**Background**

Component factories keep parts on standing racks and move them between store and line with hand trucks. They want a low, driverless factory transport vehicle that drives under a rack, lifts it, carries it away and sets it down. People walk in the same aisles. Each plant's own fitters look after the vehicles with ordinary tools.

**Goals**

- Carry 500 kg, with its centre of mass up to 600 mm above the lifting surface and 100 mm off the middle each way.
- Lift the rack's feet at least 30 mm off the floor, within 15 s.
- Travel forwards, laden, at 1.2 m/s or more.
- Turn on the spot, empty, inside a 1.8 m circle.
- Keep every wheel loaded over joints and dips of 10 mm.
- Run 8 hours on a charge, and charge unattended at a dock.
- Allow the battery to be changed from the side, with the vehicle on its wheels.
- With the main battery dead, still set its load down and be pushed away.
- Let a person at any corner stop it by hand.

**Constraints**

- Racks: flat frame of 1,200 x 800 mm, underside 426 mm above the floor, 960 mm clear between the legs. Two sockets take pins 24 mm thick and 46 mm tall. They lie on a diagonal, 522 mm lengthwise and 300 mm sideways from the middle.
- Dock: two contacts 54 mm above the floor, 26 mm either side of the centreline.
- Empty mass up to 300 kg.
- Dry, swept halls; IP20. Driverless truck safety to ISO 3691-4.
- 120 vehicles a year.
- The maker is a sheet-metal and machine-building shop. It has no mill that takes a piece as large as the vehicle's frame, and will not commission hardened moulds for this number.

**Design reasoning**

**What the rack leaves**

The underside is at 426 mm and the pins are 46 mm tall. With 10 mm to drive in, the lowered deck stands at 370. It must then rise 10 + 46 before it touches, and a stroke of 90 leaves 34 mm under the feet.

Laden, the vehicle weighs 295 + 500 = 795 kg, or 7.8 kN. The lift raises the load and some 63 kg of deck and carriage, 5.5 kN. With the load 100 mm off each way, one corner of a 700 x 450 lifting pattern takes 4.9/4 x (1 + 100/350 + 100/225) + 0.15 = 2.3 kN.

**Turning inside 1.8 m**

One steered wheel and a fixed axle 480 mm from the middle would sweep a radius of 782 + 480 mm, a 2.5 m circle. I put two driven wheels at mid-length and steer by their difference in speed. Square ends on a body 1,564 x 866 mm would sweep 1.79 m, with almost nothing to spare. Ends bowed at R780 with R100 corners sweep 1.57 m.

**Grip on an uneven floor**

On a rigid frame, a 10 mm dip leaves the driven wheels hanging. Springs that press them down hard enough for the full load need about 3.6 kN, more than the empty vehicle's 2.9 kN, and would lift it off its casters.

So each driven wheel shares a rocker with a front caster, and a cross rocker carries both rear casters. The frame stands on three pivots. With the casters trailing, the side pivots take 515/685 of the weight and the driven wheels 275/445 of that: 46%, laden or empty, while the load is centred.

A dip d under both driven wheels turns the side rockers by d/445 + 0.62d/685. Their 2.3° of swing allows 13 mm, the last of it on rubber buffers.

Two polyurethane springs, 95 mm either side of the cross rocker's pivot, resist the frame's roll. They have a price: the empty vehicle puts 0.7 kN on the rear casters, so a spring moment of 0.7 kN x 250 mm = 175 Nm lifts one of them. That is 1.84 kN on one spring. At 740 N/mm, and with 0.8 mm of preload, it comes after 1.84/0.74 - 0.8 = 1.7 mm, in a dip of 1.7 x 500/95 = 9 mm, or 7 if the polyurethane is a fifth too stiff. So I use 400 N/mm: even a fifth too stiff, these springs reach it only after 1.84/0.48 - 0.8 = 3.0 mm, in a dip of 16 mm.

The rockers are 15.88 mm S355 plate. A driven wheel takes about 2.6 kN with the load off centre, which bends the rocker at its pivot, 170 mm away, to about 35 MPa. A pivot then takes some 4 kN on two 25 x 27 bronze bushes: 3 MPa on average, and about 5 on the outer one, as the wheel stands 49 mm outside the rocker. At rest the casters see up to 1.6 kN, against a rated 3.

**Driving and stopping**

Each driven wheel has a 750 W servo of 2.4 Nm and a 20:1 planetary reducer: 2.4 x 20 x 0.9 = 43 Nm rated, 100 peak. Rolling at 2% resistance takes 8 Nm a wheel, and a 1.2 m/s² stop 795 x 1.2 x 0.1/2 = 48 Nm. At 143 rpm the 200 mm wheel runs at 1.5 m/s. The reducer bears 5 kN of wheel load.

A stop at 1.2 m/s² needs a friction of 1.2/(9.81 x 0.46) = 0.27, or an estimated 0.21 once the load's weight shifts forward. With the load 100 mm aft and aside I estimate 0.34. The scanners' fields are sized for only 1.0 m/s², to allow for a poor floor.

When the power fails, the motors' brakes stop the vehicle alone. At 2 Nm each they give 2 x 40 Nm/0.1 m/795 kg = 1.0 m/s², or 1.0/0.9 + 0.2 = 1.3 with the reducers' loss and the rolling drag. That is under the 1.7 at which the frame nods and above the fields' 1.0; both margins need a test. A brake of 2.7 Nm would already reach the 1.7, and one of 1.4 only the 1.0, so the maker must state their spread. Brakes of 4 Nm would give 2.4 and, with the load forward, nod the frame onto its front buffers.

**Lifting without tilting**

A scissor with 700 mm arms folded to 120 mm needs 5.5/0.174 = 32 kN of push at the start, and fills the middle where the electrics go. Four separate lift motors could run apart and tilt the rack.

I use four Tr20 x 4 screws turned by one 08B chain. A 400 W servo and a 25:1 worm box give 1.27 x 25 x 0.67 x 0.95 = 20 Nm. At 0.27 screw efficiency that lifts 8.5 kN, against 5.5 needed. At 120 rpm the deck rises 8 mm/s: 11 s for the stroke. The threads lock themselves.

The nuts float, so four 20 mm guide posts take the side load. If two of them share a full brake stop of 563 x 1.3 = 0.73 kN, each bends to about 50 MPa with the deck up.

**A frame that never sees a mill**

The frame is mostly laser-cut plate: a 4.76 mm main plate, two deep rails and cross walls that slot together, then are welded, drilled in a jig and powder-coated. Windows in the rails save mass.

The accurate faces sit on small pieces. Each screw and its post stand on one pad machined loose. The pads are levelled on peeled shims and can shift 2 mm until the carriage, run down and up, has placed them. The carriage's own pads are faced first, then welded while clamped to a flat table.

**Covers for 120 a year**

Folded sheet cannot follow the bowed corners, and injection moulds are ruled out. The end covers and skirts are vacuum-formed ABS, one tool for both end covers and one for both skirts, with 1.1° of draft and openings routed afterwards. The straight sides are folded sheet, aluminium above and steel below. Small fittings with odd shapes, such as the screen's frame, are printed in PA12.

**Seeing people, and power**

Two safety scanners sit in diagonally opposite corners, in a slot round the body. Four stop buttons stand near the corners, each over a steel post that takes the blow.

The 48 V, 60 Ah pack holds 2.88 kWh; 40 Ah would last 8 hours only while new. At 500 Wh a litre the cells fill 5.8 of the case's 10.8 litres, which the pack's maker has to confirm. The pack weighs 27 kg, a lift for two people. It slides out sideways through both rails behind a skirt held by two screws, and its fuse sits on its own plus post. Charging bars lie sunk in an acetal block at the rear and stay dead until the dock is recognised.

Bought parts include motors, reducers, wheels, casters, worm box, chain, bearings, scanners, drives and battery.

**Cables and a dead vehicle**

Most cables lie on the main plate, and they cross the chain only in ducts; those to the drive motors have free bends at the rockers. A small second battery opens the wheel brakes or the lift's brake by key. A flexible shaft to the rear cover then winds the lift by hand, at 25/4 = 6.25 turns a millimetre.

**Order of assembly**

Frame, screw pads and lift come first, then rockers, electrics, battery, end skirts and scanners. Carriage, remaining covers and deck follow. For service the deck is raised, which frees the covers' top screws.

**Check against the brief**

- 500 kg: lift force met, 8.5 kN rated against 5.5. Stability with the load high and off centre: to be tested. I estimate that the frame nods at 1.7 m/s² at worst, against the 1.2 m/s² ramp and the 1.3 of the brakes alone.
- Feet 30 mm clear within 15 s: met, 34 mm and 11 s.
- 1.2 m/s forwards: met, 1.5. Astern it is held to 0.5.
- 1.8 m circle: met, 1.57 m.
- 10 mm dips: met, 13 mm for the driven wheels and 16 for a rear caster of the empty vehicle. The soft roll springs hold a high load less stiffly, which the stability test must cover.
- 8 hours: 2,880 Wh/240 W = 12 h with a new pack, and 9.6 h with a fifth of it lost. To be tested, as the 240 W are an estimate.
- Dock charging: contact positions met; unattended charging to be tested.
- Battery from the side: met.
- Dead vehicle: lowering met, at some 0.5 Nm against the flexible shaft's 2. The full stroke takes some 560 turns, best done with a cordless driver, its clutch set below 2 Nm. Pushing the empty vehicle takes 2% of 2.9 kN, 58 N, plus the reducers' drag, which has to be measured.
- Stop at any corner: met, four buttons.
- Rack fit: met, 866 mm in 960 and 416 mm under 426, pins on the given diagonal.
- 300 kg: estimated at 295, of which 289 are the pieces and some 6 the cables and paint. Plate at the thick end of its tolerance could use up the 5 kg left; to be weighed, and if it is over, the cross walls need larger windows before release.
- Ordinary tools: met for covers, deck and battery, on hexagon-socket screws, with tapping screws besides under the end skirts. The lift's bearings need a puller and a press; whether the plants have them must be asked.
- IP20 and ISO 3691-4: to be tested.

Weak spots that remain:

- The chain goes on to the nearest tooth, so the corners may differ from true height by 4/17/2 = 0.12 mm.
- The rails' battery windows lie in the load path. I estimate 100 MPa at their corners laden and 150 at worst, still to be tested. This stays open: fatigue there has to be worked out before release, and the rails thickened round the windows if it falls short.
- The deck has no hatch, so most electrical work starts by raising it.

design.py (build123d, millimetres) builds the pieces and their assembly, and ends with product, the parts list, where each made piece names the folder of its shop programs. Its other words: bodies: what moves as one, the first standing still; joins: how the copies of a body hold; joints: a tree, each at 0 in the pose drawn; stops: copies that meet at the end of a range; couples: gears, screws, belts and cables; rolls: how it runs on the floor; cables: drawn only; order: each copy with the way it comes from, and how far; show: about six seconds of the product at work; along: threaded on before the wire is fixed; bends: pressed aside as the other moves; carries: the load of its use; yearly: how many are made in a year; spec: the ratings, loads, sizes and flows of such a product; drives: what moves each axis; tools: tool points with their payload. Part 1 of 5:

FILE: design.py
"""Low under-ride load carrier: two driven wheels and four casters on three rockers, and a deck on four screws.

The front, with the screen, lies toward -x. The covers of the far side are those of the near side, half a turn on.
"""
from functools import cache
from math import asin, atan2, cos, degrees, hypot, pi, radians, sin, sqrt, tan

from build123d import *


# Stock
SKIRT_T, PANEL_T, TRAY_T, STRIP_T, NOSE_T = 1.52, 1.9, 2.28, 3.04, 3.42
PLATE, CAP_T, THICK, PAD_T, ROCKER_T = 4.76, 6.35, 9.53, 12.7, 15.88
ANGLE, ANGLE_T, POST, POST_T = 25.4, 3.175, 19.05, 1.6
CLEAR = {3: 3.4, 4: 4.5, 5: 5.5, 6: 6.6, 8: 9, 10: 11, 12: 13}
PILOT = {4: 6, 5: 7}  # holes for DIN 929 weld nuts

# Deck: the plan of a Euro pallet
DECK_L, DECK_W, DECK_R, DECK_Z, DECK_EDGE = 1200, 800, 50, 370, 21
PIN_X, PIN_Y, PIN_D, PIN_H, PIN_TIP, PIN_STUD, PIN_FLATS = 522, -300, 24, 46, 12, 18, 21
DECK_SCREW_X, DECK_SCREW_Y, SINK_D = 290, 320, 13.5
RIB_W, RIB_H, RIB_L, RIB_XS, BOSS_D = 31.75, 15.875, 680, (-400, -200, 0, 200, 400), 25
APRON_GAP, APRON_H = 7, 125

# Upper body
FLANK, APEX, BOW_R, CORNER_R = 421, 772, 780, 100
BODY_Z, SHOULDER_Z, TOP_Z, EDGE_R = 181, 329, 339, 6
MOUTH_X, MOUTH_Y, MOUTH_R = 570, 370, 12  # the opening under the deck
END_SEAM, MID_SEAM, SEAM = 526, 140, 2
SHELL = 3
DRAFT = 1.1  # upright walls lean for the forming tool
PANEL_BEND, HOOK_Y = 3, 410.5
FAN_A_X, FAN_A_Z, FAN_A, FAN_A_HOLES = -425, 247, 80, 71.5  # 80 mm fan
FAN_B_X, FAN_B_Z, FAN_B, FAN_B_HOLES = -284, 241, 92, 82.5  # 92 mm fan
VENT_SLOT, VENT_PITCH, VENT_RINGS, VENT_WEB = 2.5, 5.5, 7, 3
LOUVRE_L, LOUVRE_W, LOUVRE_PITCHES, LOUVRES = 14, 4.5, (17, 10.5), (4, 7)
FAN_T, FILTER_T = 25, 5
TOP_SCREW_Y, LONG_TOP_XS, SHORT_TOP_XS, END_TOP_X, END_TOP_Y, CORNER_TOP_X = 384, (-460, 0), (200, 465), 584, 260, 545
STOP_X, STOP_Y, STOP_Z, WELL_D, STOP_HOLE, STOP_TRAVEL = -670, 220, 323, 60, 22.5, 4  # IEC 60947-5-1 hole
STOP_POST_D, STOP_POST_T, STOP_LEAD_D, STOP_LEAD_Z = 50.8, 1.6, 16, 17
SCREEN_X, SCREEN_L, SCREEN_W, SCREEN_R, SCREEN_SUNK, PAUSE_X, PAUSE_Y = -670, 104, 176, 4, 3.5, -712, 130
SCREEN_EARS, SCREEN_DROP, GASKET_T = (80, 208), 14, 2.2
GRILLE_Z, GRILLE_W, GRILLE_H, GRILLE_R, GRILLE_DEPTH = 262, 70, 72, 12, 8
KEY_Y, KEY_DOWN, SPEAKER_UP = 16, 21, 14
START_Y, START_Z, PORT_Y, PORT_Z, CUP_Y, CUP_Z, CUP_D, CUP_DEPTH = 70, 228, -100, 240, 270, 212, 20, 7
PORT_D, PORT_T, PORT_PCD, PORT_TURN = 48, 6, 41, 55
ISOLATOR_D, ISOLATOR_DEPTH, ISOLATOR_L, ISOLATOR_FLATS, KEY_FLATS, FLAT_PLAY = 40, 24, 50, 34, 14, 0.4
NOTCH_D = 3.2  # IEC 60947-5-1 notch
CRANK_Y, CRANK_Z, PLUG_D = 56, 205, 20  # the port for the lift's hand drive in the rear cover

# Skirt and scanner slot
GROUND, STEP_LOW, STEP_HIGH, SKIRT_Z, SKIRT_Y, STEP_OUT, SKIRT_BEND = 28, 73, 87, 134, 422, 8.5, 2
LIGHT_LOW, LIGHT_HIGH, LIGHT_END, SLOT_CUTTER, SLOT_STANDOFF = 97, 120, 534, 25, 5
SKIRT_SCREW_XS, SKIRT_SCREW_Z = (-402, 8), 45
SKIRT_RIB_T, SKIRT_RIB_IN, SKIRT_RIB_NOTCH, SKIRT_RIB_X, SKIRT_RIB_YS = 10, 22, 8, -552, (-330, -100, 100, 330)
RIB_SCREW_IN, RIB_PILOT, RIB_PILOT_L = 8, 3.2, 16
DOOR_TOP, DOOR_SCREW_XS, DOOR_SCREW_Z, TAB_W = BODY_Z - 2, (148, 475), 171, 14
WALL_Y, WALL_X, WEDGE_Y, WEDGE_X, WEDGE_KNEE = 388, 668, 325, 550, 60
NOSE_SCREWS = ((-712, 0), (-602, -280), (-690, 250))
SCANNER_X, SCANNER_Y, SCANNER_Z, SCANNER_D, SCANNER_HOOD, SCANNER_BODY, SCANNER_HOLES = -612, -345, 137, 98, 46, 43, 44
CONTACT_Z, CONTACT_L, CONTACT_H, CONTACT_T, CONTACT_SCREW_Y, CONTACT_SEAT = 54, 132, 28, 40, 57, 30
BAR_Y, BAR_L, BAR_W, BAR_T, BAR_SUNK, SLEEVE_D, SLEEVE_FLANGE = 26, 40, 20, 15.5, 19.5, 10, 3.5
TERMINAL_HOLE, INSULATOR_L, EYE_T, EYE_L, EYE_BARREL = 22, 10, 2, 36, 8.5  # DIN 46235 lugs for 16 mm2

# Frame
PLATE_Z, PLATE_EDGE, SILL_Z, SILL_L, RAIL_Y, RAIL_X, NOSE_X, LAP_Z = 190, 5, 33, 1000, 150, 590, 740, 110
PIVOT_BAY, BAY_XS, HANGER_Y, BAY_HANGER_Y, OUTRIGGER_Y = 98, (115, 381), 333, 316, 416
CROSS_RIB_X, CROSS_RIB_H, CROSS_RIB_Y = -381, 60, 305
COVER_POST_XS, END_POST_Y, SIDE_RAIL_L, END_RAIL_L, VENT_Z = (-500, -175, 175, 500), 200, 1120, 580, 35
LUG_W, LUG_H, LUG_HOLE, GROMMET_D, GROMMET_BORE = 24, 34, 21.6, 18, 11
MOTOR_NOTCH, MOTOR_NOTCH_Z, TIE_SCREW_XS, TIE_SCREW_Z, WHEEL_SLOT, WHEEL_ROOM = 104, 158, (-88, -66, 66, 88), 52, (156, 64), 26
ROCKER_NOTCH, REAR_TIE_XS, REAR_TIE_Z, REAR_TIE_H = 28, (-56, -28, 28, 56), 84, 32
RAIL_WINDOW_R = 20
BAND_W, BAND_GAP, SADDLE_PAD, STRAP_Z = 40, 3, 26, 48
SCREW_PAD, SCREW_PAD_T, PAD_SCREW_XS, PAD_SCREW_Y, PAD_FLOAT, PAD_SHIM_D, PAD_SHIM_T, PAD_WASHER = (162, 88), 7, (0, 66), 36, 2, 16, 1, (6.6, 22, 2)
UNDER = PLATE_Z - PLATE
KEEL = SILL_Z + ANGLE_T
PAD_Z = PLATE_Z + PAD_SHIM_T
SEAT_Z = PAD_Z + SCREW_PAD_T
RAIL_TOP = TOP_Z - PANEL_T
POST_L = RAIL_TOP - ANGLE_T - UNDER
FLOOR_UNDER = SKIRT_Z - SHELL

# Running gear
WHEEL_D, WHEEL_W, WHEEL_Y, AXLE_Z, WHEEL_PCD, WHEEL_PILOT, WHEEL_WEB = 200, 50, 333, 100, 63, 40, 12
# The side pivots put 46% of the weight on the driven wheels: the stop at 1.2 m/s2 takes a friction of 0.21, and 0.34 with the load 100 aft and aside.
# With 500 kg 600 above the raised deck the frame nods at 2.7 m/s2 and heels at 2.9; with the load 100 off the middle each way, at 1.7 at the worst.
ROCKER_Y, PIVOT_X, ROCKER_TOP, ROCKER_WAIST, ROCKER_SWING, CROSS_SWING = 284, -170, 166, 36, (-3, 2.3), 2.4
TAIL_X, TAIL_LOW, TAIL_TOP = 126, 86, 115
CASTER_X, CASTER_Y, CASTER_H, CASTER_D, TRAIL, CASTER_PLATE, CASTER_HOLES = 480, 250, 128, 100, 35, (110, 135, 5), (80, 105)
PIVOT_D, PIVOT_PLAY, HUB_D, HUB_L = 25, 0.06, 44, 70
BUSH_D, BUSH_L, BUSH_FLANGE, BUSH_FLANGE_D, BUSH_PRESS = 32, 27, 3.5, 39, 0.06  # ISO 2795
CLEVIS_W, CLEVIS_LOW, KEEPER_FLAT, KEEPER_W, KEEPER_PITCH = PIVOT_BAY - PLATE, 60, 8.5, 22, 44
SHIM_D, SHIM_T, SHIM_PLAY = 35, 1, 0.2  # DIN 988, picked to suit the welded fork
REDUCER_D, REDUCER_PCD, REDUCER_FLANGE, REDUCER_BACK, REDUCER_NOSE, REDUCER_FACE, DRIVE_RATIO = 90, 108, 10, 79, 36, 49, 20
BUFFER_D, BUFFER_H, BUFFER_XS, CROSS_BUFFER_Y = 16, 9, (-470, 58), 290
ROLL_SPRING_Y, ROLL_SPRING_D, ROLL_SPRING_H, ROLL_STUD, ROLL_THREAD = 95, 25, 20, 10, 12
# Servo motors: flange, spigot, bolt circle, screw, shaft, shaft length, case, brake, encoder
DRIVE_SERVO, LIFT_SERVO = (80, 70, 90, 6, 19, 31, 110, 37, 26), (60, 50, 70, 5, 14, 27, 90, 35, 24)
FORK = HUB_L / 2 + BUSH_FLANGE + SHIM_T + SHIM_PLAY
PAD_TOP = CASTER_H + PAD_T

# Lift with ISO 2904 Tr20 x 4 screws, ISO 606 08B-1 chain and DIN 6885 keys
# The stroke: 10 to drive in over the pins, their 46, and 34 to lift the load's feet off the floor.
STROKE, OVERRUN, SCREW_X, SCREW_Y, GUIDE_X = 90, 2, 350, 225, 450
SCREW_D, LEAD, JOURNAL, SCREW_TOP, COLLAR_D, COLLAR_T, RELIEF_D, RELIEF_L = 20, 4, 15, 361, 25, 3, 15, 7
THREAD_DEPTH, THREAD_ROOT, THREAD_FLANK = 2.25, 1.4, 15
HOUSING_D, HOUSING_FLANGE, HOUSING_FOOT, HOUSING_PCD, PILOT_PLAY = 45, 75, 5, 64, 0.04
BEARING_D, BEARING_T, BEARING_SHOULDER, BEARING_PRESS = 35, 11, 30, 0.012  # 7202 B, seats m5 and M7
BEARING_GAP, SPACER_D, SPACER_T = 20, 20, 3
CHAIN_PITCH, TEETH, ROLLER_D, TOOTH_W, CHAIN_W, SPROCKET_L, SPROCKET_HUB = 12.7, 17, 8.51, 7.2, 14.6, 28, 52
KEY_W, KEY_L, KEY_SUNK, LEAD_IN, END_PLAY = 5, 22, 3, 0.8, 0.3
KEYWAY = KEY_W - 0.02  # P9
SLIDE_Y, SLIDE_D, SLIDE_EDGE, SLIDE_BORE, SLIDE_SEAT = 250, 30, 2, 8, 7.5
NUT_D, NUT_L, NUT_FLANGE, NUT_FLANGE_T, NUT_PCD, NUT_FLOAT, NIPPLE_THREAD = 32, 30, 54, 10, 44, 0.8, 7
LIFT_PAD_W, LIFT_PAD_T, SHOULDER_D, SHOULDER_L, NUT_SCREW_HOLE, BUSH_SCREW_HOLE = 60, 11.5, 6, 12, 7.5, 7  # ISO 7379 shoulder screws
GUIDE_D, GUIDE_L, GUIDE_PLAY, GUIDE_FOOT, GUIDE_FLATS, WASHER_D = 20, 24, 0.3, 30, 27, 28
GUIDE_PILOT, GUIDE_PILOT_L, GUIDE_STUD, POST_NUT_ROOM = 14, 6, 27, 32
GREASE_Y, GREASE_Z, FITTING_L, FITTING_STUD = 338, 280, 16, 3.5
WORM_END, WORM_SPIGOT, WORM_SPIGOT_L, COUPLING_L, SHAFT_LUG_X, SHAFT_LUG_W, BARREL_D, BARREL = 120, 22, 10, 45, 705, 28, 16, (-50, 20)
BEAM_W, BEAM_H, BEAM_T, BEAM_HOLE, BEAM_THREAD = 38.1, 88.9, 2.1, 12, 14
BEAM_LAP, WELD_LEDGE, BEAM_VENT = 65, 1, 4
WORM_X, WORM_OFFSET, WORM_H, WORM_PCD, WORM_PILOT, WORM_INPUT, WORM_RATIO = -130, 40, 78, 75, 60, 70, 25
SADDLE_XS, SADDLE_Y, SADDLE_FOOT, SADDLE_Z, SADDLE_SCREW_XS, SADDLE_SCREW_Y = (-180, -80), 92, 140, 246, (-142.5, -93.5), 124
TAKE_UP, SLACKEN, JACK_X, JACK_L = 28, 4, -205, 60  # the saddle's travel takes up 45 of the chain's 2819
GUARD_L, GUARD_Z, GUARD_POST_X, GUARD_POST_Y, SWITCH_X, SWITCH_Y, SWITCH_SCREW_YS = 580, 240, 250, 241, 457, 168, (112, 135)
SWITCH_L, SWITCH_GAP = 45, 2  # each lift switch is set to this gap in its nuts once the carriage has placed the pads
SWITCH_FACE = SCREW_Y - LIFT_PAD_W / 2 - SWITCH_GAP - SWITCH_Y
SWITCH_TAIL = SWITCH_L - SWITCH_FACE
BEAM_X = (SCREW_X + GUIDE_X) / 2
BEAM_TOP = DECK_Z - PLATE - RIB_H
LIFT_PAD_Z = BEAM_TOP - BEAM_H - LIFT_PAD_T
NUT_Z = LIFT_PAD_Z - NUT_FLANGE_T
SPROCKET_Z = SEAT_Z + HOUSING_FOOT + 1
UPPER_BEARING_Z = SPROCKET_Z - SPACER_T - BEARING_T
LOWER_BEARING_Z = UPPER_BEARING_Z - BEARING_GAP - BEARING_T
CHAIN_Z = SPROCKET_Z + SPROCKET_L - TOOTH_W / 2
SCREW_FOOT = LOWER_BEARING_Z - SPACER_T + END_PLAY
GUIDE_LOW, GUIDE_TOP = NUT_Z - OVERRUN, NUT_Z + GUIDE_L + STROKE + OVERRUN
WORM_Z = SADDLE_Z + PLATE
PITCH_R = CHAIN_PITCH / 2 / sin(pi / TEETH)

# Electrics
BATTERY_X, BATTERY, TRAY_Z, BATTERY_SCREW_ZS = 241, (164, 600, 110), 58, (104, 146)
TRAY_WALL, TRAY_MOUTH, TRAY_LEAD, TRAY_RAMP, TRAY_FLARE = 26, 370, 30, 10, 20
EQUIPMENT_X, EQUIPMENT, EQUIPMENT_SCREWS, FOOT_T = 145, (320, 430), (270, 406), 4
BOARD_AT, BOARD, BOARD_HOLES, BOARD_T, BOARD_CORNER, BOARD_STAND = (45, 70), (100, 160), (90, 150), 1.6, 3, 10
ANTENNA_AT, DOCK_SENSOR_Y, SENSOR_HOLE = (-715, -140), 80, 12.4
PLUS_POST_X, PLUS_POST_L, BATTERY_PLUG_Z, MAIN_FUSE, MAIN_FUSE_SEAT = 38, 6, 40, (28, 36, 24), 6
EQUIPMENT_Z = PLATE_Z + PLATE
# Cased units: length, width, height, then the places (x, y, z, turn) of their copies
UNITS = {
    "Servo drive": ((140, 70, 36), [(-350, -322, PLATE_Z + STRIP_T, 0), (350, 322, PLATE_Z + STRIP_T, 180), (-500, 0, PLATE_Z + STRIP_T, 0)]),
    "Computer": ((150, 100, 50), [(210, -130, EQUIPMENT_Z, 0)]),
    "Converter": ((150, 80, 40), [(210, 0, EQUIPMENT_Z, 0)]),
    "Safety controller": ((150, 90, 60), [(210, 130, EQUIPMENT_Z, 0)]),
    "Radio": ((90, 70, 30), [(50, -135, EQUIPMENT_Z, 0)]),
    "Network switch": ((90, 40, 30), [(50, -50, EQUIPMENT_Z, 0)]),
    "Fuse panel": ((130, 56, 30), [(480, -45, PLATE_Z, 90)]),
    "Contactor": ((56, 50, 50), [(655, y, PLATE_Z, 90) for y in (-160, -100, 100, 160)]),
    "Precharge relay": ((60, 30, 30), [(500, -150, PLATE_Z, 90)]),
    "Release battery": ((110, 70, 40), [(225, -322, PLATE_Z, 0)]),
    "Braking resistor": ((140, 40, 24), [(-330, 335, PLATE_Z, 0)]),
}
GROMMETS = [*[(-40, s * y) for s in (-1, 1) for y in (40, 75, 110)], (135, -345), (610, -353), (635, -343), (630, -BAR_Y), (630, 0), (630, BAR_Y), (620, -220), (-620, 220)]
DUCT_T, DUCT_FOOT, DUCT_SCREW_OUT = 2, 14, 9
# Ducts: length, width and height inside, then the places (x, y, turn) of their copies
DUCTS = {
    "Wide duct": ((60, 120, 22), [*[(x, y, 0) for x in (390, 565) for y in (-55, 100)], (-165, -258, 90), (165, 258, 90)]),
    "Narrow duct": ((76, 56, 22), [(-282, -138, 90), (-282, 138, 90), (100, -258, 90)]),
    "Battery duct": ((200, 22, 32), [(475, -348, 0)]),
}

HALF_TURNS = [Rot(0, 0, 0), Rot(0, 0, 180)]
SIDES = (-1, 1)
UP, LOW = (Align.CENTER, Align.CENTER, Align.MIN), (Align.CENTER, Align.CENTER, Align.MAX)


# ---------------------------------------------------------------- helpers

def place(origin, x=(1, 0, 0), z=(0, 0, 1)):
    return Plane(origin, x, z).location


def lengthwise(x, y, z=0):
    """Stands a plate up with its x along the body and its y upward."""
    return place((x, y, z), (1, 0, 0), (0, -1, 0))


def crosswise(x, y=0, z=0):
    """Stands a plate up with its x across the body and its y upward."""
    return place((x, y, z), (0, 1, 0), (1, 0, 0))


def grid(length, width):
    return [(i * length / 2, j * width / 2) for i in SIDES for j in SIDES]


def ring(d, count, start=0):
    return [(d / 2 * cos(radians(start + 360 * k / count)), d / 2 * sin(radians(start + 360 * k / count))) for k in range(count)]


def both_ends(points):
    return [(s * x, s * y) for s in (1, -1) for x, y in points]


def outline(points, radii=None, plane=Plane.XY):
    """A closed outline; radii maps the number of a corner to its radius."""
    with BuildSketch() as sketch:
        Polygon(*(points if sum(a[0] * b[1] - a[1] * b[0] for a, b in zip(points, [*points[1:], points[0]])) > 0 else points[::-1]), align=None)
        for k, r in (radii or {}).items():
            fillet(sketch.vertices().sort_by_distance(points[k])[0], r)
    return plane * sketch.sketch


def half_section(points):
    """The (radius, z) section of a round piece."""
    return outline(points, plane=Plane.XZ)


def folded(points, thickness, radius, plane=Plane.XY):
    """The section of a bent sheet from the corners of its middle line and the inside radius of its bends."""
    corners = [Vector(p) for p in points]
    ways = [(b - a).normalized() for a, b in zip(corners, corners[1:])]
    radii = radius if isinstance(radius, tuple) else (radius,) * (len(ways) - 1)
    faces = []
    for out in (thickness / 2, -thickness / 2):
        lefts = [Vector(-w.Y, w.X) * out for w in ways]
        edges, last = [], corners[0] + lefts[0]
        for k, r in enumerate(radii):
            half = radians(ways[k].get_angle(ways[k + 1])) / 2
            corner, cut, inward = corners[k + 1], (r + thickness / 2) * tan(half), (ways[k + 1] - ways[k]).normalized()
            start, end = corner - ways[k] * cut + lefts[k], corner + ways[k + 1] * cut + lefts[k + 1]
            middle = corner + inward * (r + thickness / 2) * (1 / cos(half) - 1) + (lefts[k] + lefts[k + 1]).normalized() * (thickness / 2)
            edges += [Edge.make_line(last, start), Edge.make_three_point_arc(start, middle, end)]
            last = end
        faces.append([*edges, Edge.make_line(last, corners[-1] + lefts[-1])])
    left, right = faces
    return plane * Face(Wire([*left, Edge.make_line(left[-1] @ 1, right[-1] @ 1), *right, Edge.make_line(left[0] @ 0, right[0] @ 0)]))


def tube_section(width, height, wall):
    with BuildSketch() as sketch:
        RectangleRounded(width, height, 2 * wall)
        RectangleRounded(width - 2 * wall, height - 2 * wall, wall, mode=Mode.SUBTRACT)
    return sketch.sketch


def angle_section():
    return outline([(0, 0), (ANGLE, 0), (ANGLE, ANGLE_T), (ANGLE_T, ANGLE_T), (ANGLE_T, ANGLE), (0, ANGLE)])


def lean(height):
    return height * tan(radians(DRAFT))


def bow_points(offset=0, apex=APEX, flank=FLANK, bow=BOW_R, corner=CORNER_R):
    """The +y half of a bowed front: where the flank ends, the corner's middle, where the bow begins, and the apex."""
    bow_x, corner_y = bow - apex, flank - corner
    corner_x = bow_x - sqrt((bow - corner) ** 2 - corner_y ** 2)
    turn = atan2(corner_y, corner_x - bow_x)
    on_corner = [(corner_x + (corner + offset) * cos(a), corner_y + (corner + offset) * sin(a)) for a in (pi / 2, (pi / 2 + turn) / 2, turn)]
    return [*on_corner, (-apex - offset, 0)]


def bow(offset, z, tail, **sizes):
    """The plan of a bowed front at height z, closed at x = -tail."""
    a, b, c, d = bow_points(offset, **sizes)
    far, near = ([Vector(x, s * y, z) for x, y in ((-tail, a[1]), a, b, c, d)] for s in (1, -1))
    return Face(Wire([Edge.make_line(*far[:2]), Edge.make_three_point_arc(*far[1:4]), Edge.make_three_point_arc(far[3], far[4], near[3]),
                      Edge.make_three_point_arc(near[3], near[2], near[1]), Edge.make_line(near[1], near[0]), Edge.make_line(near[0], far[0])]))


def on_bow(y, z):
    """The place on the front cover's face at y and z, with its z pointing out and its y upward."""
    turn, r = asin(y / BOW_R), BOW_R + lean(SHOULDER_Z - z)
    return place((BOW_R - APEX - r * cos(turn), r * sin(turn), z), (-sin(turn), -cos(turn), 0), (-cos(turn), sin(turn), lean(1)))


def on_flank(x, z):
    """The same on the near side panel."""
    return place((x, -FLANK - lean(SHOULDER_Z - z), z), (1, 0, 0), (0, -1, lean(1)))


def wedge_y(x):
    """The slot's slanted back wall on the near side."""
    return -WEDGE_Y - (WALL_Y - WEDGE_Y) * (x + END_SEAM) / (END_SEAM + MID_SEAM)


def double_d(d, flats):
    """A round shank or hole with two flats, which keep it from turning."""
    with BuildSketch() as sketch:
        Circle(d / 2)
        Rectangle(flats, 2 * d, mode=Mode.INTERSECT)
    return sketch.sketch


def swung(z, arm, swing):
    """The height to which a rocker's level edge at z rises, that far from its pivot."""
    return AXLE_Z + (z - AXLE_Z) / cos(radians(swing)) + arm * tan(radians(abs(swing)))


def round_edges(builder, d):
    return builder.edges().filter_by(GeomType.CIRCLE).filter_by(lambda e: abs(2 * e.radius - d) < 0.01)


def rim_at(part, z, tail):
    return [e for e in part.edges() if abs(e.bounding_box().min.Z - z) < 0.01 and abs(e.bounding_box().max.Z - z) < 0.01 and e.center().X < -tail - 1]


CROWN = dict(apex=DECK_L / 2 + 6, flank=DECK_W / 2, bow=9000, corner=DECK_R)
CROWN_Z = RAIL_TOP + SHELL
LEDGE_SLOPE = degrees(atan2(CROWN_Z - SHOULDER_Z, APEX - CROWN["apex"]))
SCREEN_AT = Pos(SCREEN_X, 0, SHOULDER_Z + (APEX + SCREEN_X) * tan(radians(LEDGE_SLOPE))) * Rot(0, -LEDGE_SLOPE, 0)


# ---------------------------------------------------------------- formed covers and their fittings

@cache
def hood():
    """The solid form of an end cover."""
    tail = END_SEAM + SEAM / 2
    with BuildPart() as form:
        loft([bow(lean(SHOULDER_Z - BODY_Z), BODY_Z, tail), bow(0, SHOULDER_Z, tail), bow(0, CROWN_Z, tail, **CROWN)], ruled=True)
        fillet(rim_at(form, SHOULDER_Z, tail), EDGE_R)
    return form.part


@cache
def hood_room():
    """The room inside it."""
    foot, tail, eaves = BODY_Z - 20, END_SEAM - 20, SHOULDER_Z - SHELL
    with BuildPart() as room:
        loft([bow(10, foot - 1, tail - 5), bow(-0.4, eaves, tail - 5), bow(-0.4, CROWN_Z - SHELL, tail - 5, **CROWN)], ruled=True)
        loft([bow(lean(SHOULDER_Z - z) - SHELL, z, tail) for z in (foot, CROWN_Z)], ruled=True, mode=Mode.INTERSECT)
        fillet([e for e in room.edges() if e.center().X < -tail - 1 and all(eaves < v.Z < SHOULDER_Z for v in e.vertices())], EDGE_R - SHELL)
    return room.part


def on_ledge(x, y):
    """The place on an end cover's sloping top, with its z pointing out."""
    point, normal = max(hood().find_intersection_points(Axis((x, y, 0), (0, 0, 1))), key=lambda hit: hit[0].Z)
    return Plane(point, z_dir=normal).location


END_TOP_SCREWS = [(-x, s * y) for x, y in ((END_TOP_X, END_TOP_Y), (CORNER_TOP_X, TOP_SCREW_Y)) for s in SIDES]
CUPS = [on_bow(s * CUP_Y, CUP_Z) for s in SIDES]
GRILLE_AT, START_AT, PORT_AT = on_bow(0, GRILLE_Z), on_bow(START_Y, START_Z), on_bow(PORT_Y, PORT_Z)
PAUSE_AT = on_ledge(PAUSE_X, PAUSE_Y)
NOTCH_AT, CRANK_PORT_AT = START_AT * Pos(0, STOP_HOLE / 2), on_bow(-CRANK_Y, CRANK_Z)
PORT_HOLES = ring(PORT_PCD, 2, PORT_TURN)
PORT_SCREWS = [PORT_AT * Pos(x, y) for x, y in PORT_HOLES]


@cache
def cover_shell():
    """What the front and the rear cover share."""
    with BuildPart() as cover:
        add(hood())
        add(hood_room(), mode=Mode.SUBTRACT)
        with BuildSketch(Plane.XY.offset(STOP_Z)):
            RectangleRounded(2 * MOUTH_X, 2 * MOUTH_Y, MOUTH_R)
            with Locations(*[(STOP_X, s * STOP_Y) for s in SIDES]):
                Circle(WELL_D / 2)
            with Locations(*END_TOP_SCREWS):
                Circle(CLEAR[4] / 2)
        extrude(amount=30, mode=Mode.SUBTRACT)
        with BuildSketch(Plane.YZ.offset(-APEX - 10)):
            with Locations((0, GRILLE_Z)):
                RectangleRounded(GRILLE_W, GRILLE_H, GRILLE_R)
        extrude(amount=20, mode=Mode.SUBTRACT)
        with Locations(*CUPS):
            Cylinder(CUP_D / 2, 20, mode=Mode.SUBTRACT)
        with Locations(START_AT, PORT_AT):
            Cylinder(STOP_HOLE / 2, 20, mode=Mode.SUBTRACT)
        with Locations(*PORT_SCREWS):
            Cylinder(CLEAR[3] / 2, 20, mode=Mode.SUBTRACT)
    return cover.part


@cache
def make_rear_cover():
    with BuildPart() as cover:  # its face is the front's, with isolator, brake release and charging socket in the holes
        add(cover_shell())
        with Locations(NOTCH_AT):
            Cylinder(NOTCH_D / 2, 20, mode=Mode.SUBTRACT)
        with Locations(CRANK_PORT_AT):
            Cylinder(PLUG_D / 2, 20, mode=Mode.SUBTRACT)
    return cover.part


@cache
def make_front_cover():
    with BuildPart() as cover:
        add(cover_shell())
        with BuildSketch(Plane.XY.offset(STOP_Z)):
            with Locations((SCREEN_X, 0)):
                RectangleRounded(SCREEN_L, SCREEN_W, SCREEN_R)
        extrude(amount=30, mode=Mode.SUBTRACT)
        with Locations(PAUSE_AT):
            Cylinder(STOP_HOLE / 2, 20, mode=Mode.SUBTRACT)
    return cover.part


def skirt_offset(z):
    """How far the skirt's face stands outside the body's plan at height z."""
    return SKIRT_Y - FLANK + (lean(LIGHT_HIGH - z) if z > STEP_LOW else STEP_OUT + lean(SKIRT_SCREW_Z - z))


def skirt_rows(inset, foot):
    """The corners (offset, z) of an end skirt's section, that far inside its face."""
    floor = SKIRT_Z - inset
    return [(skirt_offset(foot) - inset, foot), *[(skirt_offset(z) - inset, z - inset / 4) for z in (STEP_LOW, STEP_HIGH)], (skirt_offset(floor) - inset, floor)]


def skirt_radii(inset):
    return 12 - inset, 9 + inset, EDGE_R - inset


@cache
def bumper(inset, foot=GROUND, top=UNDER - 0.5, tail=END_SEAM + SEAM / 2):
    """The solid form of an end skirt with the slot's back wall, or with an inset the room inside it."""
    rows, floor = skirt_rows(inset, foot), SKIRT_Z - inset
    wall = outline([(100 - END_SEAM, -WEDGE_Y), (-WEDGE_X, -WEDGE_Y), (-WALL_X, -WEDGE_KNEE), (-WALL_X, WALL_Y), (100 - END_SEAM, WALL_Y)], {1: 15, 2: 150, 3: 70}).face()
    with BuildPart() as form:
        loft([bow(out, z, END_SEAM - 120) for out, z in rows], ruled=True)
        for (_, z), r in zip(rows[1:], skirt_radii(inset)):
            fillet(rim_at(form, z, END_SEAM - 120), r)
        loft([Pos(0, 0, z) * Face(wall.outer_wire().offset_2d(-inset - lean(z - SKIRT_Z + 5))) for z in (floor - 1, top)], ruled=True)
        split(bisect_by=Plane.YZ.offset(-tail), keep=Keep.BOTTOM)
    return form.part


def bumper_room():
    return bumper(SHELL, GROUND - 10, UNDER + 10, END_SEAM - 20)


LIGHT_Z = (LIGHT_LOW + LIGHT_HIGH) / 2
LIGHT_OFFSET = skirt_offset(LIGHT_Z)
SLOT_END_X = LIGHT_END + round(sqrt((SLOT_CUTTER / 2) ** 2 - SLOT_STANDOFF ** 2))


@cache
def make_front_skirt():
    with BuildPart() as skirt:
        add(bumper(0))
        add(bumper_room(), mode=Mode.SUBTRACT)
        extrude(bow(20, LIGHT_LOW, SLOT_END_X), LIGHT_HIGH - LIGHT_LOW, dir=(0, 0, 1), mode=Mode.SUBTRACT)
        with Locations(*[(-SLOT_END_X, s * (FLANK + LIGHT_OFFSET + SLOT_STANDOFF), LIGHT_LOW) for s in SIDES]):
            Cylinder(SLOT_CUTTER / 2, LIGHT_HIGH - LIGHT_LOW, align=UP, mode=Mode.SUBTRACT)
        with Locations(*[(x, y, SKIRT_Z) for x, y in NOSE_SCREWS]):
            Cylinder(CLEAR[5] / 2, 10, mode=Mode.SUBTRACT)
    return skirt.part


@cache
def make_rear_skirt():
    with BuildPart() as skirt:
        add(make_front_skirt())
        with BuildSketch(Plane.YZ.offset(-APEX - 20)):  # window for the charging contacts
            with Locations((0, CONTACT_Z)):
                RectangleRounded(CONTACT_L + 4, CONTACT_H + 4, 5)
        extrude(amount=25, mode=Mode.SUBTRACT)
    return skirt.part


def on_plan(x, y, out):
    """Stands a plate up on the body's plan, with its x pointing out and its y upward."""
    return place((x, y, 0), out, Vector(out).cross(Vector(0, 0, 1)))


SKIRT_RIBS = ([on_plan(BOW_R - APEX - BOW_R * cos(a), BOW_R * sin(a), (-cos(a), sin(a), 0)) for a in (asin(y / BOW_R) for y in SKIRT_RIB_YS)]
              + [on_plan(SKIRT_RIB_X, s * FLANK, (0, s, 0)) for s in SIDES])
RIB_FOOT = place((-RIB_SCREW_IN, KEEL, 0), z=(0, -1, 0))


@cache
def make_skirt_rib():
    """Bridges the light's slot inside an end skirt, and stands on the bumper band, to which it is screwed."""
    top, step = FLOOR_UNDER - NOSE_T - 1, SKIRT_RIB_IN / 2
    back = [(-step, FLOOR_UNDER), (-step, top), (-SKIRT_RIB_IN, top), (-SKIRT_RIB_IN, KEEL)]
    with BuildPart() as rib:
        with BuildSketch():
            add(outline(skirt_rows(SHELL, KEEL) + back, dict(enumerate(skirt_radii(SHELL), 1))))
            with Locations((0, LIGHT_Z)):
                RectangleRounded(2 * SKIRT_RIB_NOTCH, LIGHT_HIGH - LIGHT_LOW + 2, 2, mode=Mode.SUBTRACT)
        extrude(amount=SKIRT_RIB_T / 2, both=True)
        with Locations(RIB_FOOT):
            Cylinder(RIB_PILOT / 2, RIB_PILOT_L, align=LOW, mode=Mode.SUBTRACT)
            with Locations((0, 0, RIB_PILOT_L)):
                Cone(RIB_PILOT / 2, 0, 0.3 * RIB_PILOT, align=LOW, mode=Mode.SUBTRACT)
    return rib.part


def light_band(inset, thickness, end):
    """The plan of a strip that follows the skirt's face, that far inside it."""
    middle = LIGHT_OFFSET - 0.6 - inset - thickness / 2
    flank, _, (x, y), _ = bow_points(middle)
    slope = y / (BOW_R - APEX - x)
    knee, tip = (x + (flank[1] - y) * slope, flank[1]), (x - y * slope, 0)
    corner, crown = (r + middle - 4 - thickness / 2 for r in (CORNER_R, BOW_R))
    return folded([(-end, flank[1]), knee, tip, (knee[0], -knee[1]), (-end, -flank[1])], thickness, (corner, crown, corner))


@cache
def make_diffuser():
    with BuildPart() as diffuser:
        extrude(light_band(0, SHELL, LIGHT_END + 3), (LIGHT_HIGH - LIGHT_LOW - 0.2) / 2, both=True)
    return diffuser.part


@cache
def make_light_strip():
    with BuildPart() as strip:
        extrude(light_band(SHELL, 4, LIGHT_END + 10), 6, both=True)
    return strip.part


def well(side):
    """Sinks a stop button into the ledge."""
    with BuildPart() as cup:
        with Locations((0, 0, -SHELL)):
            Cylinder(WELL_D / 2 + 6, 30, align=UP)
        add(Pos(-STOP_X, -side * STOP_Y, -STOP_Z) * hood_room(), mode=Mode.INTERSECT)
        Cylinder(WELL_D / 2, 30, align=UP, mode=Mode.SUBTRACT)
        Cylinder(STOP_HOLE / 2, 20, mode=Mode.SUBTRACT)
    return cup.part


@cache
def make_left_well():
    return well(-1)


@cache
def make_right_well():
    return well(1)


@cache
def make_screen_frame():
    with BuildPart() as frame:
        with BuildSketch(Plane.XY.offset(-SCREEN_DROP - SHELL)):
            RectangleRounded(SCREEN_L + 26, SCREEN_EARS[1] + 16, 8)
            RectangleRounded(SCREEN_L + 15, SCREEN_W + 15, 4, mode=Mode.SUBTRACT)
        extrude(amount=SCREEN_DROP + 10)
        add(SCREEN_AT.inverse() * hood_room(), mode=Mode.INTERSECT)
        with Locations(*[(x, y, -SCREEN_DROP - SHELL) for x, y in grid(*SCREEN_EARS)]):
            Cylinder(2.5, 9, align=UP, mode=Mode.SUBTRACT)
    return frame.part


@cache
def make_screen():
    with BuildPart() as screen:
        with BuildSketch(Plane.XY.offset(-SHELL - GASKET_T)):
            RectangleRounded(SCREEN_L - 2, SCREEN_W - 2, SCREEN_R)
        extrude(amount=SHELL + GASKET_T - SCREEN_SUNK)
        with BuildSketch(Plane.XY.offset(-SHELL - GASKET_T)):
            RectangleRounded(SCREEN_L + 14, SCREEN_W + 14, 4)
        extrude(amount=-24)
        with BuildSketch(Plane.XY.offset(-SHELL - SCREEN_DROP)):
            RectangleRounded(SCREEN_EARS[0] + 14, SCREEN_EARS[1] + 14, 4)
            with Locations(*grid(*SCREEN_EARS)):
                Circle(CLEAR[4] / 2, mode=Mode.SUBTRACT)
        extrude(amount=-2)
        with Locations((0, 0, -SHELL - GASKET_T - 24)):
            Box(16, 20, 6, align=LOW)
    return screen.part


@cache
def make_screen_gasket():
    with BuildPart() as gasket:
        with BuildSketch():
            RectangleRounded(SCREEN_L + 13, SCREEN_W + 13, 5)
            RectangleRounded(SCREEN_L, SCREEN_W, SCREEN_R, mode=Mode.SUBTRACT)
        extrude(amount=SHELL)
    return gasket.part


def recess(depth):
    """A dish behind the window in an end cover's face."""
    with BuildPart() as dish:
        with BuildSketch():
            RectangleRounded(GRILLE_W + 16, GRILLE_H + 16, GRILLE_R + 8)
        extrude(amount=-depth - SHELL)
        add(GRILLE_AT.inverse() * hood_room(), mode=Mode.INTERSECT)
        with BuildSketch():
            RectangleRounded(GRILLE_W, GRILLE_H, GRILLE_R)
        extrude(amount=-depth, mode=Mode.SUBTRACT)
    return dish.part


@cache
def make_isolator_recess():
    with BuildPart() as dish:  # keeps the handle inside the body's plan
        add(recess(ISOLATOR_DEPTH))
        extrude(double_d(ISOLATOR_D + 0.6, ISOLATOR_FLATS + FLAT_PLAY), -ISOLATOR_DEPTH - SHELL, mode=Mode.SUBTRACT)
    return dish.part


@cache
def make_grille():
    """The recess in the front face: slots for the loudspeaker above, key switch and reset button below."""
    key_hole = double_d(16.2, KEY_FLATS + FLAT_PLAY)
    with BuildPart() as grille:
        add(recess(GRILLE_DEPTH))
        with BuildSketch():
            with Locations((0, SPEAKER_UP)), GridLocations(0, 9, 1, 4):
                SlotOverall(48, 4)
            with Locations((-KEY_Y, -KEY_DOWN)):
                Circle(8.1)
            with Locations((KEY_Y, -KEY_DOWN)):
                add(key_hole)
        extrude(amount=-GRILLE_DEPTH - SHELL, mode=Mode.SUBTRACT)
    return grille.part


CUP_BORE, CUP_FLANGE = 17, 30
CUP_OUTSIDE = [(CUP_D / 2 - 0.1, -0.2), (CUP_D / 2 - 0.1, -SHELL - 0.15), (CUP_FLANGE / 2, -SHELL - 0.15), (CUP_FLANGE / 2, -CUP_DEPTH - SHELL)]


@cache
def make_screw_cup():
    with BuildPart() as cup:
        revolve(half_section([(0, -0.2), *CUP_OUTSIDE, (0, -CUP_DEPTH - SHELL)]), Axis.Z)
        CounterBoreHole(CLEAR[6] / 2, CUP_BORE / 2, CUP_DEPTH)
    return cup.part


# ---------------------------------------------------------------- sheet covers, drawn on the near side

def panel_section(x):
    half, bevel = PANEL_T / 2, atan2(TOP_Z - SHOULDER_Z, FLANK - DECK_W / 2)
    shoulder = SHOULDER_Z - half * tan((pi / 2 - bevel) / 2)
    return folded([(-HOOK_Y, BODY_Z + half), (half - FLANK - lean(SHOULDER_Z - BODY_Z - half), BODY_Z + half), (half - FLANK - lean(SHOULDER_Z - shoulder), shoulder),
                   (half * tan(bevel / 2) - DECK_W / 2, TOP_Z - half), (-MOUTH_Y, TOP_Z - half)], PANEL_T, PANEL_BEND, Plane.YZ.offset(x))


def skirt_line():
    half = SKIRT_T / 2
    low, high = half - SKIRT_Y - STEP_OUT, half - SKIRT_Y
    return [(low + 18, GROUND + half), (low, GROUND + half), (low, STEP_LOW), (high, STEP_HIGH), (high, SKIRT_Z - half)]


LONG_FROM, LONG_L = SEAM / 2 - END_SEAM, END_SEAM + MID_SEAM - SEAM
SHORT_FROM, SHORT_L = MID_SEAM + SEAM / 2, END_SEAM - MID_SEAM - SEAM
FAN_A_AT, FAN_B_AT = on_flank(FAN_A_X, FAN_A_Z), on_flank(FAN_B_X, FAN_B_Z)


@cache
def make_long_panel():
    with BuildPart() as panel:
        extrude(panel_section(LONG_FROM), LONG_L, dir=(1, 0, 0))
        with BuildSketch(Plane(FAN_A_AT)):
            for k in range(VENT_RINGS, 0, -1):
                Circle(k * VENT_PITCH + VENT_SLOT / 2)
                Circle(k * VENT_PITCH - VENT_SLOT / 2, mode=Mode.SUBTRACT)
            for turn in (0, 90):
                Rectangle(2 * FAN_A, VENT_WEB, rotation=turn, mode=Mode.SUBTRACT)
            with Locations(*grid(FAN_A_HOLES, FAN_A_HOLES)):
                Circle(CLEAR[4] / 2)
        with BuildSketch(Plane(FAN_B_AT)):
            with GridLocations(*LOUVRE_PITCHES, *LOUVRES):
                SlotOverall(LOUVRE_L, LOUVRE_W)
            with Locations(*grid(FAN_B_HOLES, FAN_B_HOLES)):
                Circle(CLEAR[4] / 2)
        with BuildSketch(Plane.XY.offset(TOP_Z)):
            with Locations(*[(x, -TOP_SCREW_Y) for x in LONG_TOP_XS]):
                Circle(CLEAR[4] / 2)
        extrude(amount=2 * PANEL_T, both=True, mode=Mode.SUBTRACT)
    return panel.part


@cache
def make_short_panel():
    with BuildPart() as panel:
        extrude(panel_section(SHORT_FROM), SHORT_L, dir=(1, 0, 0))
        with Locations(*[(x, -TOP_SCREW_Y, TOP_Z) for x in SHORT_TOP_XS]):
            Cylinder(CLEAR[4] / 2, 10, mode=Mode.SUBTRACT)
    return panel.part


@cache
def make_long_skirt():
    start, end = LONG_FROM - 1, LONG_FROM + LONG_L + 1
    with BuildPart() as skirt:
        extrude(folded([*skirt_line(), (10 - WEDGE_Y, SKIRT_Z - SKIRT_T / 2)], SKIRT_T, SKIRT_BEND, Plane.YZ.offset(LONG_FROM)), LONG_L, dir=(1, 0, 0))
        extrude(outline([(start, wedge_y(start) + PANEL_T), (end, wedge_y(end) + PANEL_T), (end, 0), (start, 0)], plane=Plane.XY.offset(SKIRT_Z)), 5, both=True, mode=Mode.SUBTRACT)
        with Locations(*[lengthwise(x, -SKIRT_Y - STEP_OUT, SKIRT_SCREW_Z) for x in SKIRT_SCREW_XS]):
            Cylinder(CLEAR[5] / 2, 10, mode=Mode.SUBTRACT)
    return skirt.part


@cache
def make_short_skirt():
    """The battery door: it carries its own length of the slot's back wall, which ends below the panel, so that it pulls straight out."""
    half = SKIRT_T / 2
    line = [*skirt_line(), (half - WALL_Y, SKIRT_Z - half), (half - WALL_Y, DOOR_TOP)]
    with BuildPart() as skirt:
        extrude(folded(line, SKIRT_T, SKIRT_BEND, Plane.YZ.offset(SHORT_FROM)), SHORT_L, dir=(1, 0, 0))
        with Locations(*[lengthwise(x, -WALL_Y, DOOR_SCREW_Z) for x in DOOR_SCREW_XS]):
            Cylinder(CLEAR[4] / 2, 10, mode=Mode.SUBTRACT)
    return skirt.part


# ---------------------------------------------------------------- deck

DECK_SCREWS = grid(2 * DECK_SCREW_X, 2 * DECK_SCREW_Y)
PINS = both_ends([(PIN_X, PIN_Y)])
GREASE_XS = [end * BEAM_X + s * (BEAM_W / 2 + LUG_HOLE) for end in SIDES for s in SIDES]
APRON_Y = MOUTH_Y - APRON_GAP


@cache
def make_deck_plate():
    with BuildPart() as plate:
        with BuildSketch():
            RectangleRounded(DECK_L - 2 * STRIP_T, DECK_W - 2 * STRIP_T, DECK_R - STRIP_T)
            with Locations(*PINS):
                Circle(CLEAR[12] / 2, mode=Mode.SUBTRACT)
        extrude(amount=-PLATE)
        with Locations(*DECK_SCREWS):
            CounterSinkHole(CLEAR[6] / 2, SINK_D / 2, counter_sink_angle=90)  # ISO 10642 M6
    return plate.part


@cache
def make_deck_rim():
    x, y, joint = (DECK_L - STRIP_T) / 2, (DECK_W - STRIP_T) / 2, DECK_L / 2 - DECK_R - 20
    with BuildPart() as rim:
        extrude(folded([(-joint, -y), (x, -y), (x, y), (joint, y)], STRIP_T, DECK_R - STRIP_T), DECK_EDGE, dir=(0, 0, -1))
    return rim.part

@cache
def make_apron():
    x, y = MOUTH_X - APRON_GAP, APRON_Y
    with BuildPart() as apron:
        extrude(folded([(20 - x, -y), (x, -y), (x, y), (x - 20, y)], PANEL_T, 2), APRON_H, dir=(0, 0, -1))
        with Locations(*[lengthwise(u, -y, GREASE_Z - DECK_Z + PLATE) for u in GREASE_XS]):  # a grease gun passes here when the deck is up
            Cylinder(PLUG_D / 2, 10, mode=Mode.SUBTRACT)
    return apron.part


@cache
def make_deck_rib():
    with BuildPart() as rib:
        extrude(tube_section(RIB_W, RIB_H, POST_T), RIB_L / 2, both=True)
    return rib.part


def boss_section(bore):
    return [(bore / 2, 0), (BOSS_D / 2 - 0.5, 0), (BOSS_D / 2, 0.5), (BOSS_D / 2, RIB_H - 0.5), (BOSS_D / 2 - 0.5, RIB_H), (bore / 2, RIB_H)]


@cache
def make_deck_boss():
    with BuildPart() as boss:
        revolve(half_section(boss_section(CLEAR[6])), Axis.Z)
    return boss.part


@cache
def make_pin_boss():
    """Takes a locating pin, or in its place an M12 eye bolt by which the deck is lifted off."""
    with BuildPart() as boss:
        revolve(half_section(boss_section(12)), Axis.Z)
    return boss.part


PIN_SECTION = [(0, -PIN_STUD), (4.8, -PIN_STUD), (6, 1.2 - PIN_STUD), (6, -4), (4.7, -4), (4.7, 0), (PIN_D / 2, 0),
               (PIN_D / 2, PIN_H - PIN_TIP), (PIN_D / 2 - 6, PIN_H), (0, PIN_H)]
PIN_FLAT_ZS = (3, 17)


@cache
def make_locating_pin():
    with BuildPart() as pin:
        revolve(half_section(PIN_SECTION), Axis.Z)
        with Locations(*[(0, s * (PIN_FLATS / 2 + 5), PIN_FLAT_ZS[0]) for s in SIDES]):
            Box(PIN_D, 10, PIN_FLAT_ZS[1] - PIN_FLAT_ZS[0], align=UP, mode=Mode.SUBTRACT)
    return pin.part


# ---------------------------------------------------------------- welded frame

SCREWS, GUIDES = grid(2 * SCREW_X, 2 * SCREW_Y), grid(2 * GUIDE_X, 2 * SCREW_Y)
PIVOT_BULKHEAD_XS = [PIVOT_X + s * PIVOT_BAY / 2 for s in SIDES]
HOUSING_SCREWS = [(x + u, y + v) for x, y in SCREWS for u, v in ring(HOUSING_PCD, 4, 45)]
PAD_HOLE = 6 + 2 * PAD_FLOAT
PAD_HOLES = [(x, s * PAD_SCREW_Y) for x in PAD_SCREW_XS for s in SIDES]
SCREW_PADS = [Pos(x, y, PAD_Z) * HALF_TURNS[x < 0] for x, y in SCREWS]
BUFFERS = [(x, s * ROCKER_Y) for s in SIDES for x in BUFFER_XS] + [(CASTER_X, s * CROSS_BUFFER_Y) for s in SIDES]
COVER_POSTS = [(x, s * (MOUTH_Y + ANGLE_T + POST / 2)) for s in SIDES for x in COVER_POST_XS] + grid(2 * (MOUTH_X + ANGLE_T + POST / 2), 2 * END_POST_Y)
SADDLE_SCREWS = [(x, s * SADDLE_SCREW_Y) for x in SADDLE_SCREW_XS for s in SIDES]
GUARD_POSTS = grid(2 * GUARD_POST_X, 2 * GUARD_POST_Y)
SWITCH_SCREWS = [(SWITCH_X, y) for y in SWITCH_SCREW_YS]
PLATE_SCREWS = [(EQUIPMENT_X + x, y) for x, y in grid(*EQUIPMENT_SCREWS)]
SLIDES = [(0, s * SLIDE_Y) for s in SIDES]
SCANNERS = [turn * Pos(SCANNER_X, SCANNER_Y, 0) * Rot(0, 0, 45) for turn in HALF_TURNS]
SCANNER_TOP = SCANNER_Z + SCANNER_HOOD + SCANNER_BODY
SCANNER_FOOT = [(88, s * 18) for s in SIDES]
UNIT_PLACES = {name: [Pos(x, y, z) * Rot(0, 0, turn) for x, y, z, turn in places] for name, (_, places) in UNITS.items()}


def unit_holes(name):
    length, width, _ = UNITS[name][0]
    return grid(length - 20, width + 12)


UNIT_SCREWS = [at * Pos(x, y, FOOT_T) for name, places in UNIT_PLACES.items() if name != "Servo drive" for at in places for x, y in unit_holes(name)]
DRIVE_SCREWS = [at * Pos(x, y, FOOT_T) for at in UNIT_PLACES["Servo drive"] for x, y in unit_holes("Servo drive")]
SCANNER_SCREWS = [at * Pos(x, y, PLATE_Z + STRIP_T) for at in SCANNERS for x, y in SCANNER_FOOT]


def spots(places):
    return [(at.position.X, at.position.Y) for at in places]


def duct_holes(name):
    return [(0, s * (DUCTS[name][0][1] / 2 + DUCT_T + DUCT_SCREW_OUT)) for s in SIDES]


# The battery's duct hangs under the main plate; the others stand on it.
DUCT_PLACES = {name: [(place((x, y, UNDER), z=(0, 0, -1)) if name == "Battery duct" else Pos(x, y, PLATE_Z)) * Rot(0, 0, turn) for x, y, turn in places]
               for name, (_, places) in DUCTS.items()}
DUCT_SCREWS = [at * Pos(x, y, DUCT_T) for name, places in DUCT_PLACES.items() for at in places for x, y in duct_holes(name)]
PAD_SCREWS = spots(at * Pos(x, y) for at in SCREW_PADS for x, y in PAD_HOLES)
# Each rocker ends its swing on steel, 2 into its buffer and before a motor comes near the frame.
FRONT_STOP_Z = swung(ROCKER_TOP, PIVOT_X - CROSS_RIB_X + PLATE / 2, ROCKER_SWING[1])
TAIL_STOP_Z = swung(TAIL_TOP, BAY_XS[0] + PLATE / 2 - PIVOT_X, ROCKER_SWING[0])
CROSS_STOP_Z = swung(ROCKER_TOP, RAIL_Y + PLATE / 2, CROSS_SWING)


@cache
def make_main_plate():
    tapped = (spots([at for at in UNIT_SCREWS if at.position.Z < EQUIPMENT_Z] + DRIVE_SCREWS + SCANNER_SCREWS + DUCT_SCREWS)
              + GUARD_POSTS + SWITCH_SCREWS + PLATE_SCREWS + SLIDES + BUFFERS + both_ends([ANTENNA_AT]))
    holes = {4: tapped, PAD_HOLE: PAD_SCREWS, CLEAR[8]: SADDLE_SCREWS, HOUSING_D + 2 * PAD_FLOAT + 1: SCREWS, POST_NUT_ROOM: GUIDES, GROMMET_D: GROMMETS,
             CLEAR[10]: both_ends(NOSE_SCREWS), SCANNER_D + 4: both_ends([(SCANNER_X, SCANNER_Y)])}
    windows = [(215, 0, 150, 240), *[(0, s * WHEEL_Y, *WHEEL_SLOT) for s in SIDES]]
    with BuildPart() as plate:
        with BuildSketch():
            add(bow(-PLATE_EDGE, 0, 0))
            add(Rot(0, 0, 180) * bow(-PLATE_EDGE, 0, 0))
            for d, points in holes.items():
                with Locations(*points):
                    Circle(d / 2, mode=Mode.SUBTRACT)
            for x, y, length, width in windows:
                with Locations((x, y)):
                    RectangleRounded(length, width, 15, mode=Mode.SUBTRACT)
            with Locations(*COVER_POSTS):
                RectangleRounded(POST + 0.2, POST + 0.2, 2 * POST_T, mode=Mode.SUBTRACT)
        extrude(amount=-PLATE)
    return plate.part


@cache
def make_screw_pad():
    """Seats and locates a screw's housing and its guide post. It is machined loose, levelled on four peeled shims, and floats on its screws until the carriage has placed it."""
    length, width = SCREW_PAD
    with BuildPart() as pad:
        with BuildSketch():
            with Locations(((length - width) / 2, 0)):
                RectangleRounded(length, width, 20)
            Circle(HOUSING_D / 2, mode=Mode.SUBTRACT)
            with Locations((GUIDE_X - SCREW_X, 0)):
                Circle(GUIDE_PILOT / 2, mode=Mode.SUBTRACT)
            with Locations(*ring(HOUSING_PCD, 4, 45), *PAD_HOLES):
                Circle(3, mode=Mode.SUBTRACT)
        extrude(amount=SCREW_PAD_T)
        chamfer([round_edges(pad, d).sort_by(Axis.Z)[-1] for d in (HOUSING_D, GUIDE_PILOT)], LEAD_IN)
    return pad.part


@cache
def make_saddle_pad():
    with BuildPart() as pad:
        with BuildSketch():
            RectangleRounded(SADDLE_PAD, SADDLE_PAD, 3)
            Circle(4, mode=Mode.SUBTRACT)
        extrude(amount=-THICK)
    return pad.part


NOSE_UNDER = FLOOR_UNDER - NOSE_T


@cache
def make_rail():
    half = [(RAIL_X, UNDER), (RAIL_X, NOSE_UNDER), (NOSE_X, NOSE_UNDER), (NOSE_X, KEEL)]
    with BuildPart() as rail:
        with BuildSketch():
            add(outline(half + [(-x, z) for x, z in half[::-1]]))
            with Locations((0, KEEL)):
                RectangleRounded(MOTOR_NOTCH, 2 * (MOTOR_NOTCH_Z - KEEL), 16, mode=Mode.SUBTRACT)  # drive motor
            with Locations((CASTER_X, KEEL)):
                RectangleRounded(ROCKER_NOTCH, 2 * (CROSS_STOP_Z - KEEL), 4, mode=Mode.SUBTRACT)  # cross rocker and its stop
            with Locations((BATTERY_X, TRAY_Z)):  # the load passes round the battery's window, whose round corners lie beside the pack
                RectangleRounded(BATTERY[0] + 2 * RAIL_WINDOW_R, BATTERY[2] + 6, RAIL_WINDOW_R, align=(Align.CENTER, Align.MIN), mode=Mode.SUBTRACT)
            with Locations(*[(x, KEEL) for x in (*PIVOT_BULKHEAD_XS, *BAY_XS)]):
                Rectangle(PLATE + 0.4, 2 * (LAP_Z - KEEL), mode=Mode.SUBTRACT)
            with Locations((CROSS_RIB_X, UNDER)):
                Rectangle(PLATE + 0.4, CROSS_RIB_H, mode=Mode.SUBTRACT)
            for x, z, length, height in ((-480, 112, 140, 90), (-305, 105, 100, 80), (-660, 82, 100, 46), (660, 82, 100, 46)):
                with Locations((x, z)):
                    RectangleRounded(length, height, RAIL_WINDOW_R, mode=Mode.SUBTRACT)
            with Locations(*[(x, TIE_SCREW_Z) for x in TIE_SCREW_XS], *[(CASTER_X + x, REAR_TIE_Z) for x in REAR_TIE_XS]):
                Circle(CLEAR[8] / 2, mode=Mode.SUBTRACT)
        extrude(amount=PLATE / 2, both=True)
    return rail.part


@cache
def make_rail_tie():
    """Closes a rail's notch under the drive motor."""
    with BuildPart() as tie:
        with BuildSketch():
            with Locations((0, GROUND + 2)):
                RectangleRounded(2 * TIE_SCREW_XS[-1] + 24, TIE_SCREW_Z + 10 - GROUND, 5, align=(Align.CENTER, Align.MIN))
            with Locations((0, TIE_SCREW_Z - 6)):
                RectangleRounded(MOTOR_NOTCH, 60, 8, align=(Align.CENTER, Align.MIN), mode=Mode.SUBTRACT)
            with Locations(*[(x, TIE_SCREW_Z) for x in TIE_SCREW_XS]):
                Circle(CLEAR[8] / 2, mode=Mode.SUBTRACT)
        extrude(amount=PLATE)
    return tie.part


@cache
def make_rear_tie():
    """Closes a rail's notch under the cross rocker."""
    with BuildPart() as tie:
        with BuildSketch():
            RectangleRounded(2 * REAR_TIE_XS[-1] + REAR_TIE_H, REAR_TIE_H, 5)
            with Locations(*[(x, 0) for x in REAR_TIE_XS]):
                Circle(CLEAR[8] / 2, mode=Mode.SUBTRACT)
        extrude(amount=PLATE)
    return tie.part


@cache
def make_wheel_cover():
    """A folded lid that keeps a wheel's dirt out of the upper body."""
    top = WHEEL_ROOM + SKIRT_T / 2
    with BuildPart() as cover:
        for plane, span, width in ((Plane.XZ, *WHEEL_SLOT), (Plane.YZ, *WHEEL_SLOT[::-1])):
            wall = span / 2 + SKIRT_BEND + SKIRT_T / 2
            extrude(folded([(-wall, 0), (-wall, top), (wall, top), (wall, 0)], SKIRT_T, SKIRT_BEND, plane), width / 2 - 2, both=True)
    return cover.part


def bulkhead(windows, notch_z=None, hanger=HANGER_Y):
    """A cross wall that laps over the rails and reaches out to the sills; its windows are (y, length, height), and its notches pass the side rockers."""
    half = [(hanger, UNDER), (hanger, SKIRT_Z - SKIRT_T), (OUTRIGGER_Y, SKIRT_Z - SKIRT_T), (OUTRIGGER_Y, KEEL)]
    with BuildPart() as wall:
        with BuildSketch():
            add(outline(half + [(-y, z) for y, z in half[::-1]], {2: 6, 5: 6}))
            with Locations(*[(s * RAIL_Y, UNDER) for s in SIDES]):
                Rectangle(PLATE + 0.4, 2 * (UNDER - LAP_Z), mode=Mode.SUBTRACT)
            for y, length, height in windows:
                with Locations((y, 105)):
                    RectangleRounded(length, height, 18, mode=Mode.SUBTRACT)
            with Locations(*[(s * 362, 84) for s in SIDES]):
                RectangleRounded(68, 56, 18, mode=Mode.SUBTRACT)
            if notch_z:
                with Locations(*[(s * ROCKER_Y, KEEL) for s in SIDES]):
                    RectangleRounded(ROCKER_NOTCH, 2 * (notch_z - KEEL), 4, mode=Mode.SUBTRACT)
        extrude(amount=PLATE / 2, both=True)
    return wall.part


@cache
def make_pivot_bulkhead():
    with BuildPart() as wall:
        add(bulkhead([(0, 230, 80)], AXLE_Z + ROCKER_WAIST + 10))
        with Locations((0, STRAP_Z)):
            Cylinder(2, 10, mode=Mode.SUBTRACT)
    return wall.part


@cache
def make_stop_bulkhead():
    """The tails of the side rockers land in its notches."""
    return bulkhead([(0, 230, 90), (-210, 70, 80), (210, 70, 80)], TAIL_STOP_Z)


@cache
def make_bay_bulkhead():
    return bulkhead([(0, 230, 90), (-225, 90, 90), (225, 90, 90)], hanger=BAY_HANGER_Y)


@cache
def make_cross_rib():
    """Laps under the main plate into the rails and carries the front screws; its ends are the side rockers' front stops."""
    foot, step = UNDER - CROSS_RIB_H, ROCKER_Y - ROCKER_NOTCH / 2
    half = [(CROSS_RIB_Y, UNDER), (CROSS_RIB_Y, FRONT_STOP_Z), (step, FRONT_STOP_Z), (step - 30, foot)]
    with BuildPart() as rib:
        with BuildSketch():
            add(outline(half + [(-y, z) for y, z in half[::-1]], {2: 6, 3: 20, 4: 20, 5: 6}))
            with Locations(*[(s * RAIL_Y, foot) for s in SIDES]):
                Rectangle(PLATE + 0.4, CROSS_RIB_H, mode=Mode.SUBTRACT)
        extrude(amount=PLATE / 2, both=True)
    return rib.part


INSIDE = 2 * RAIL_Y - PLATE
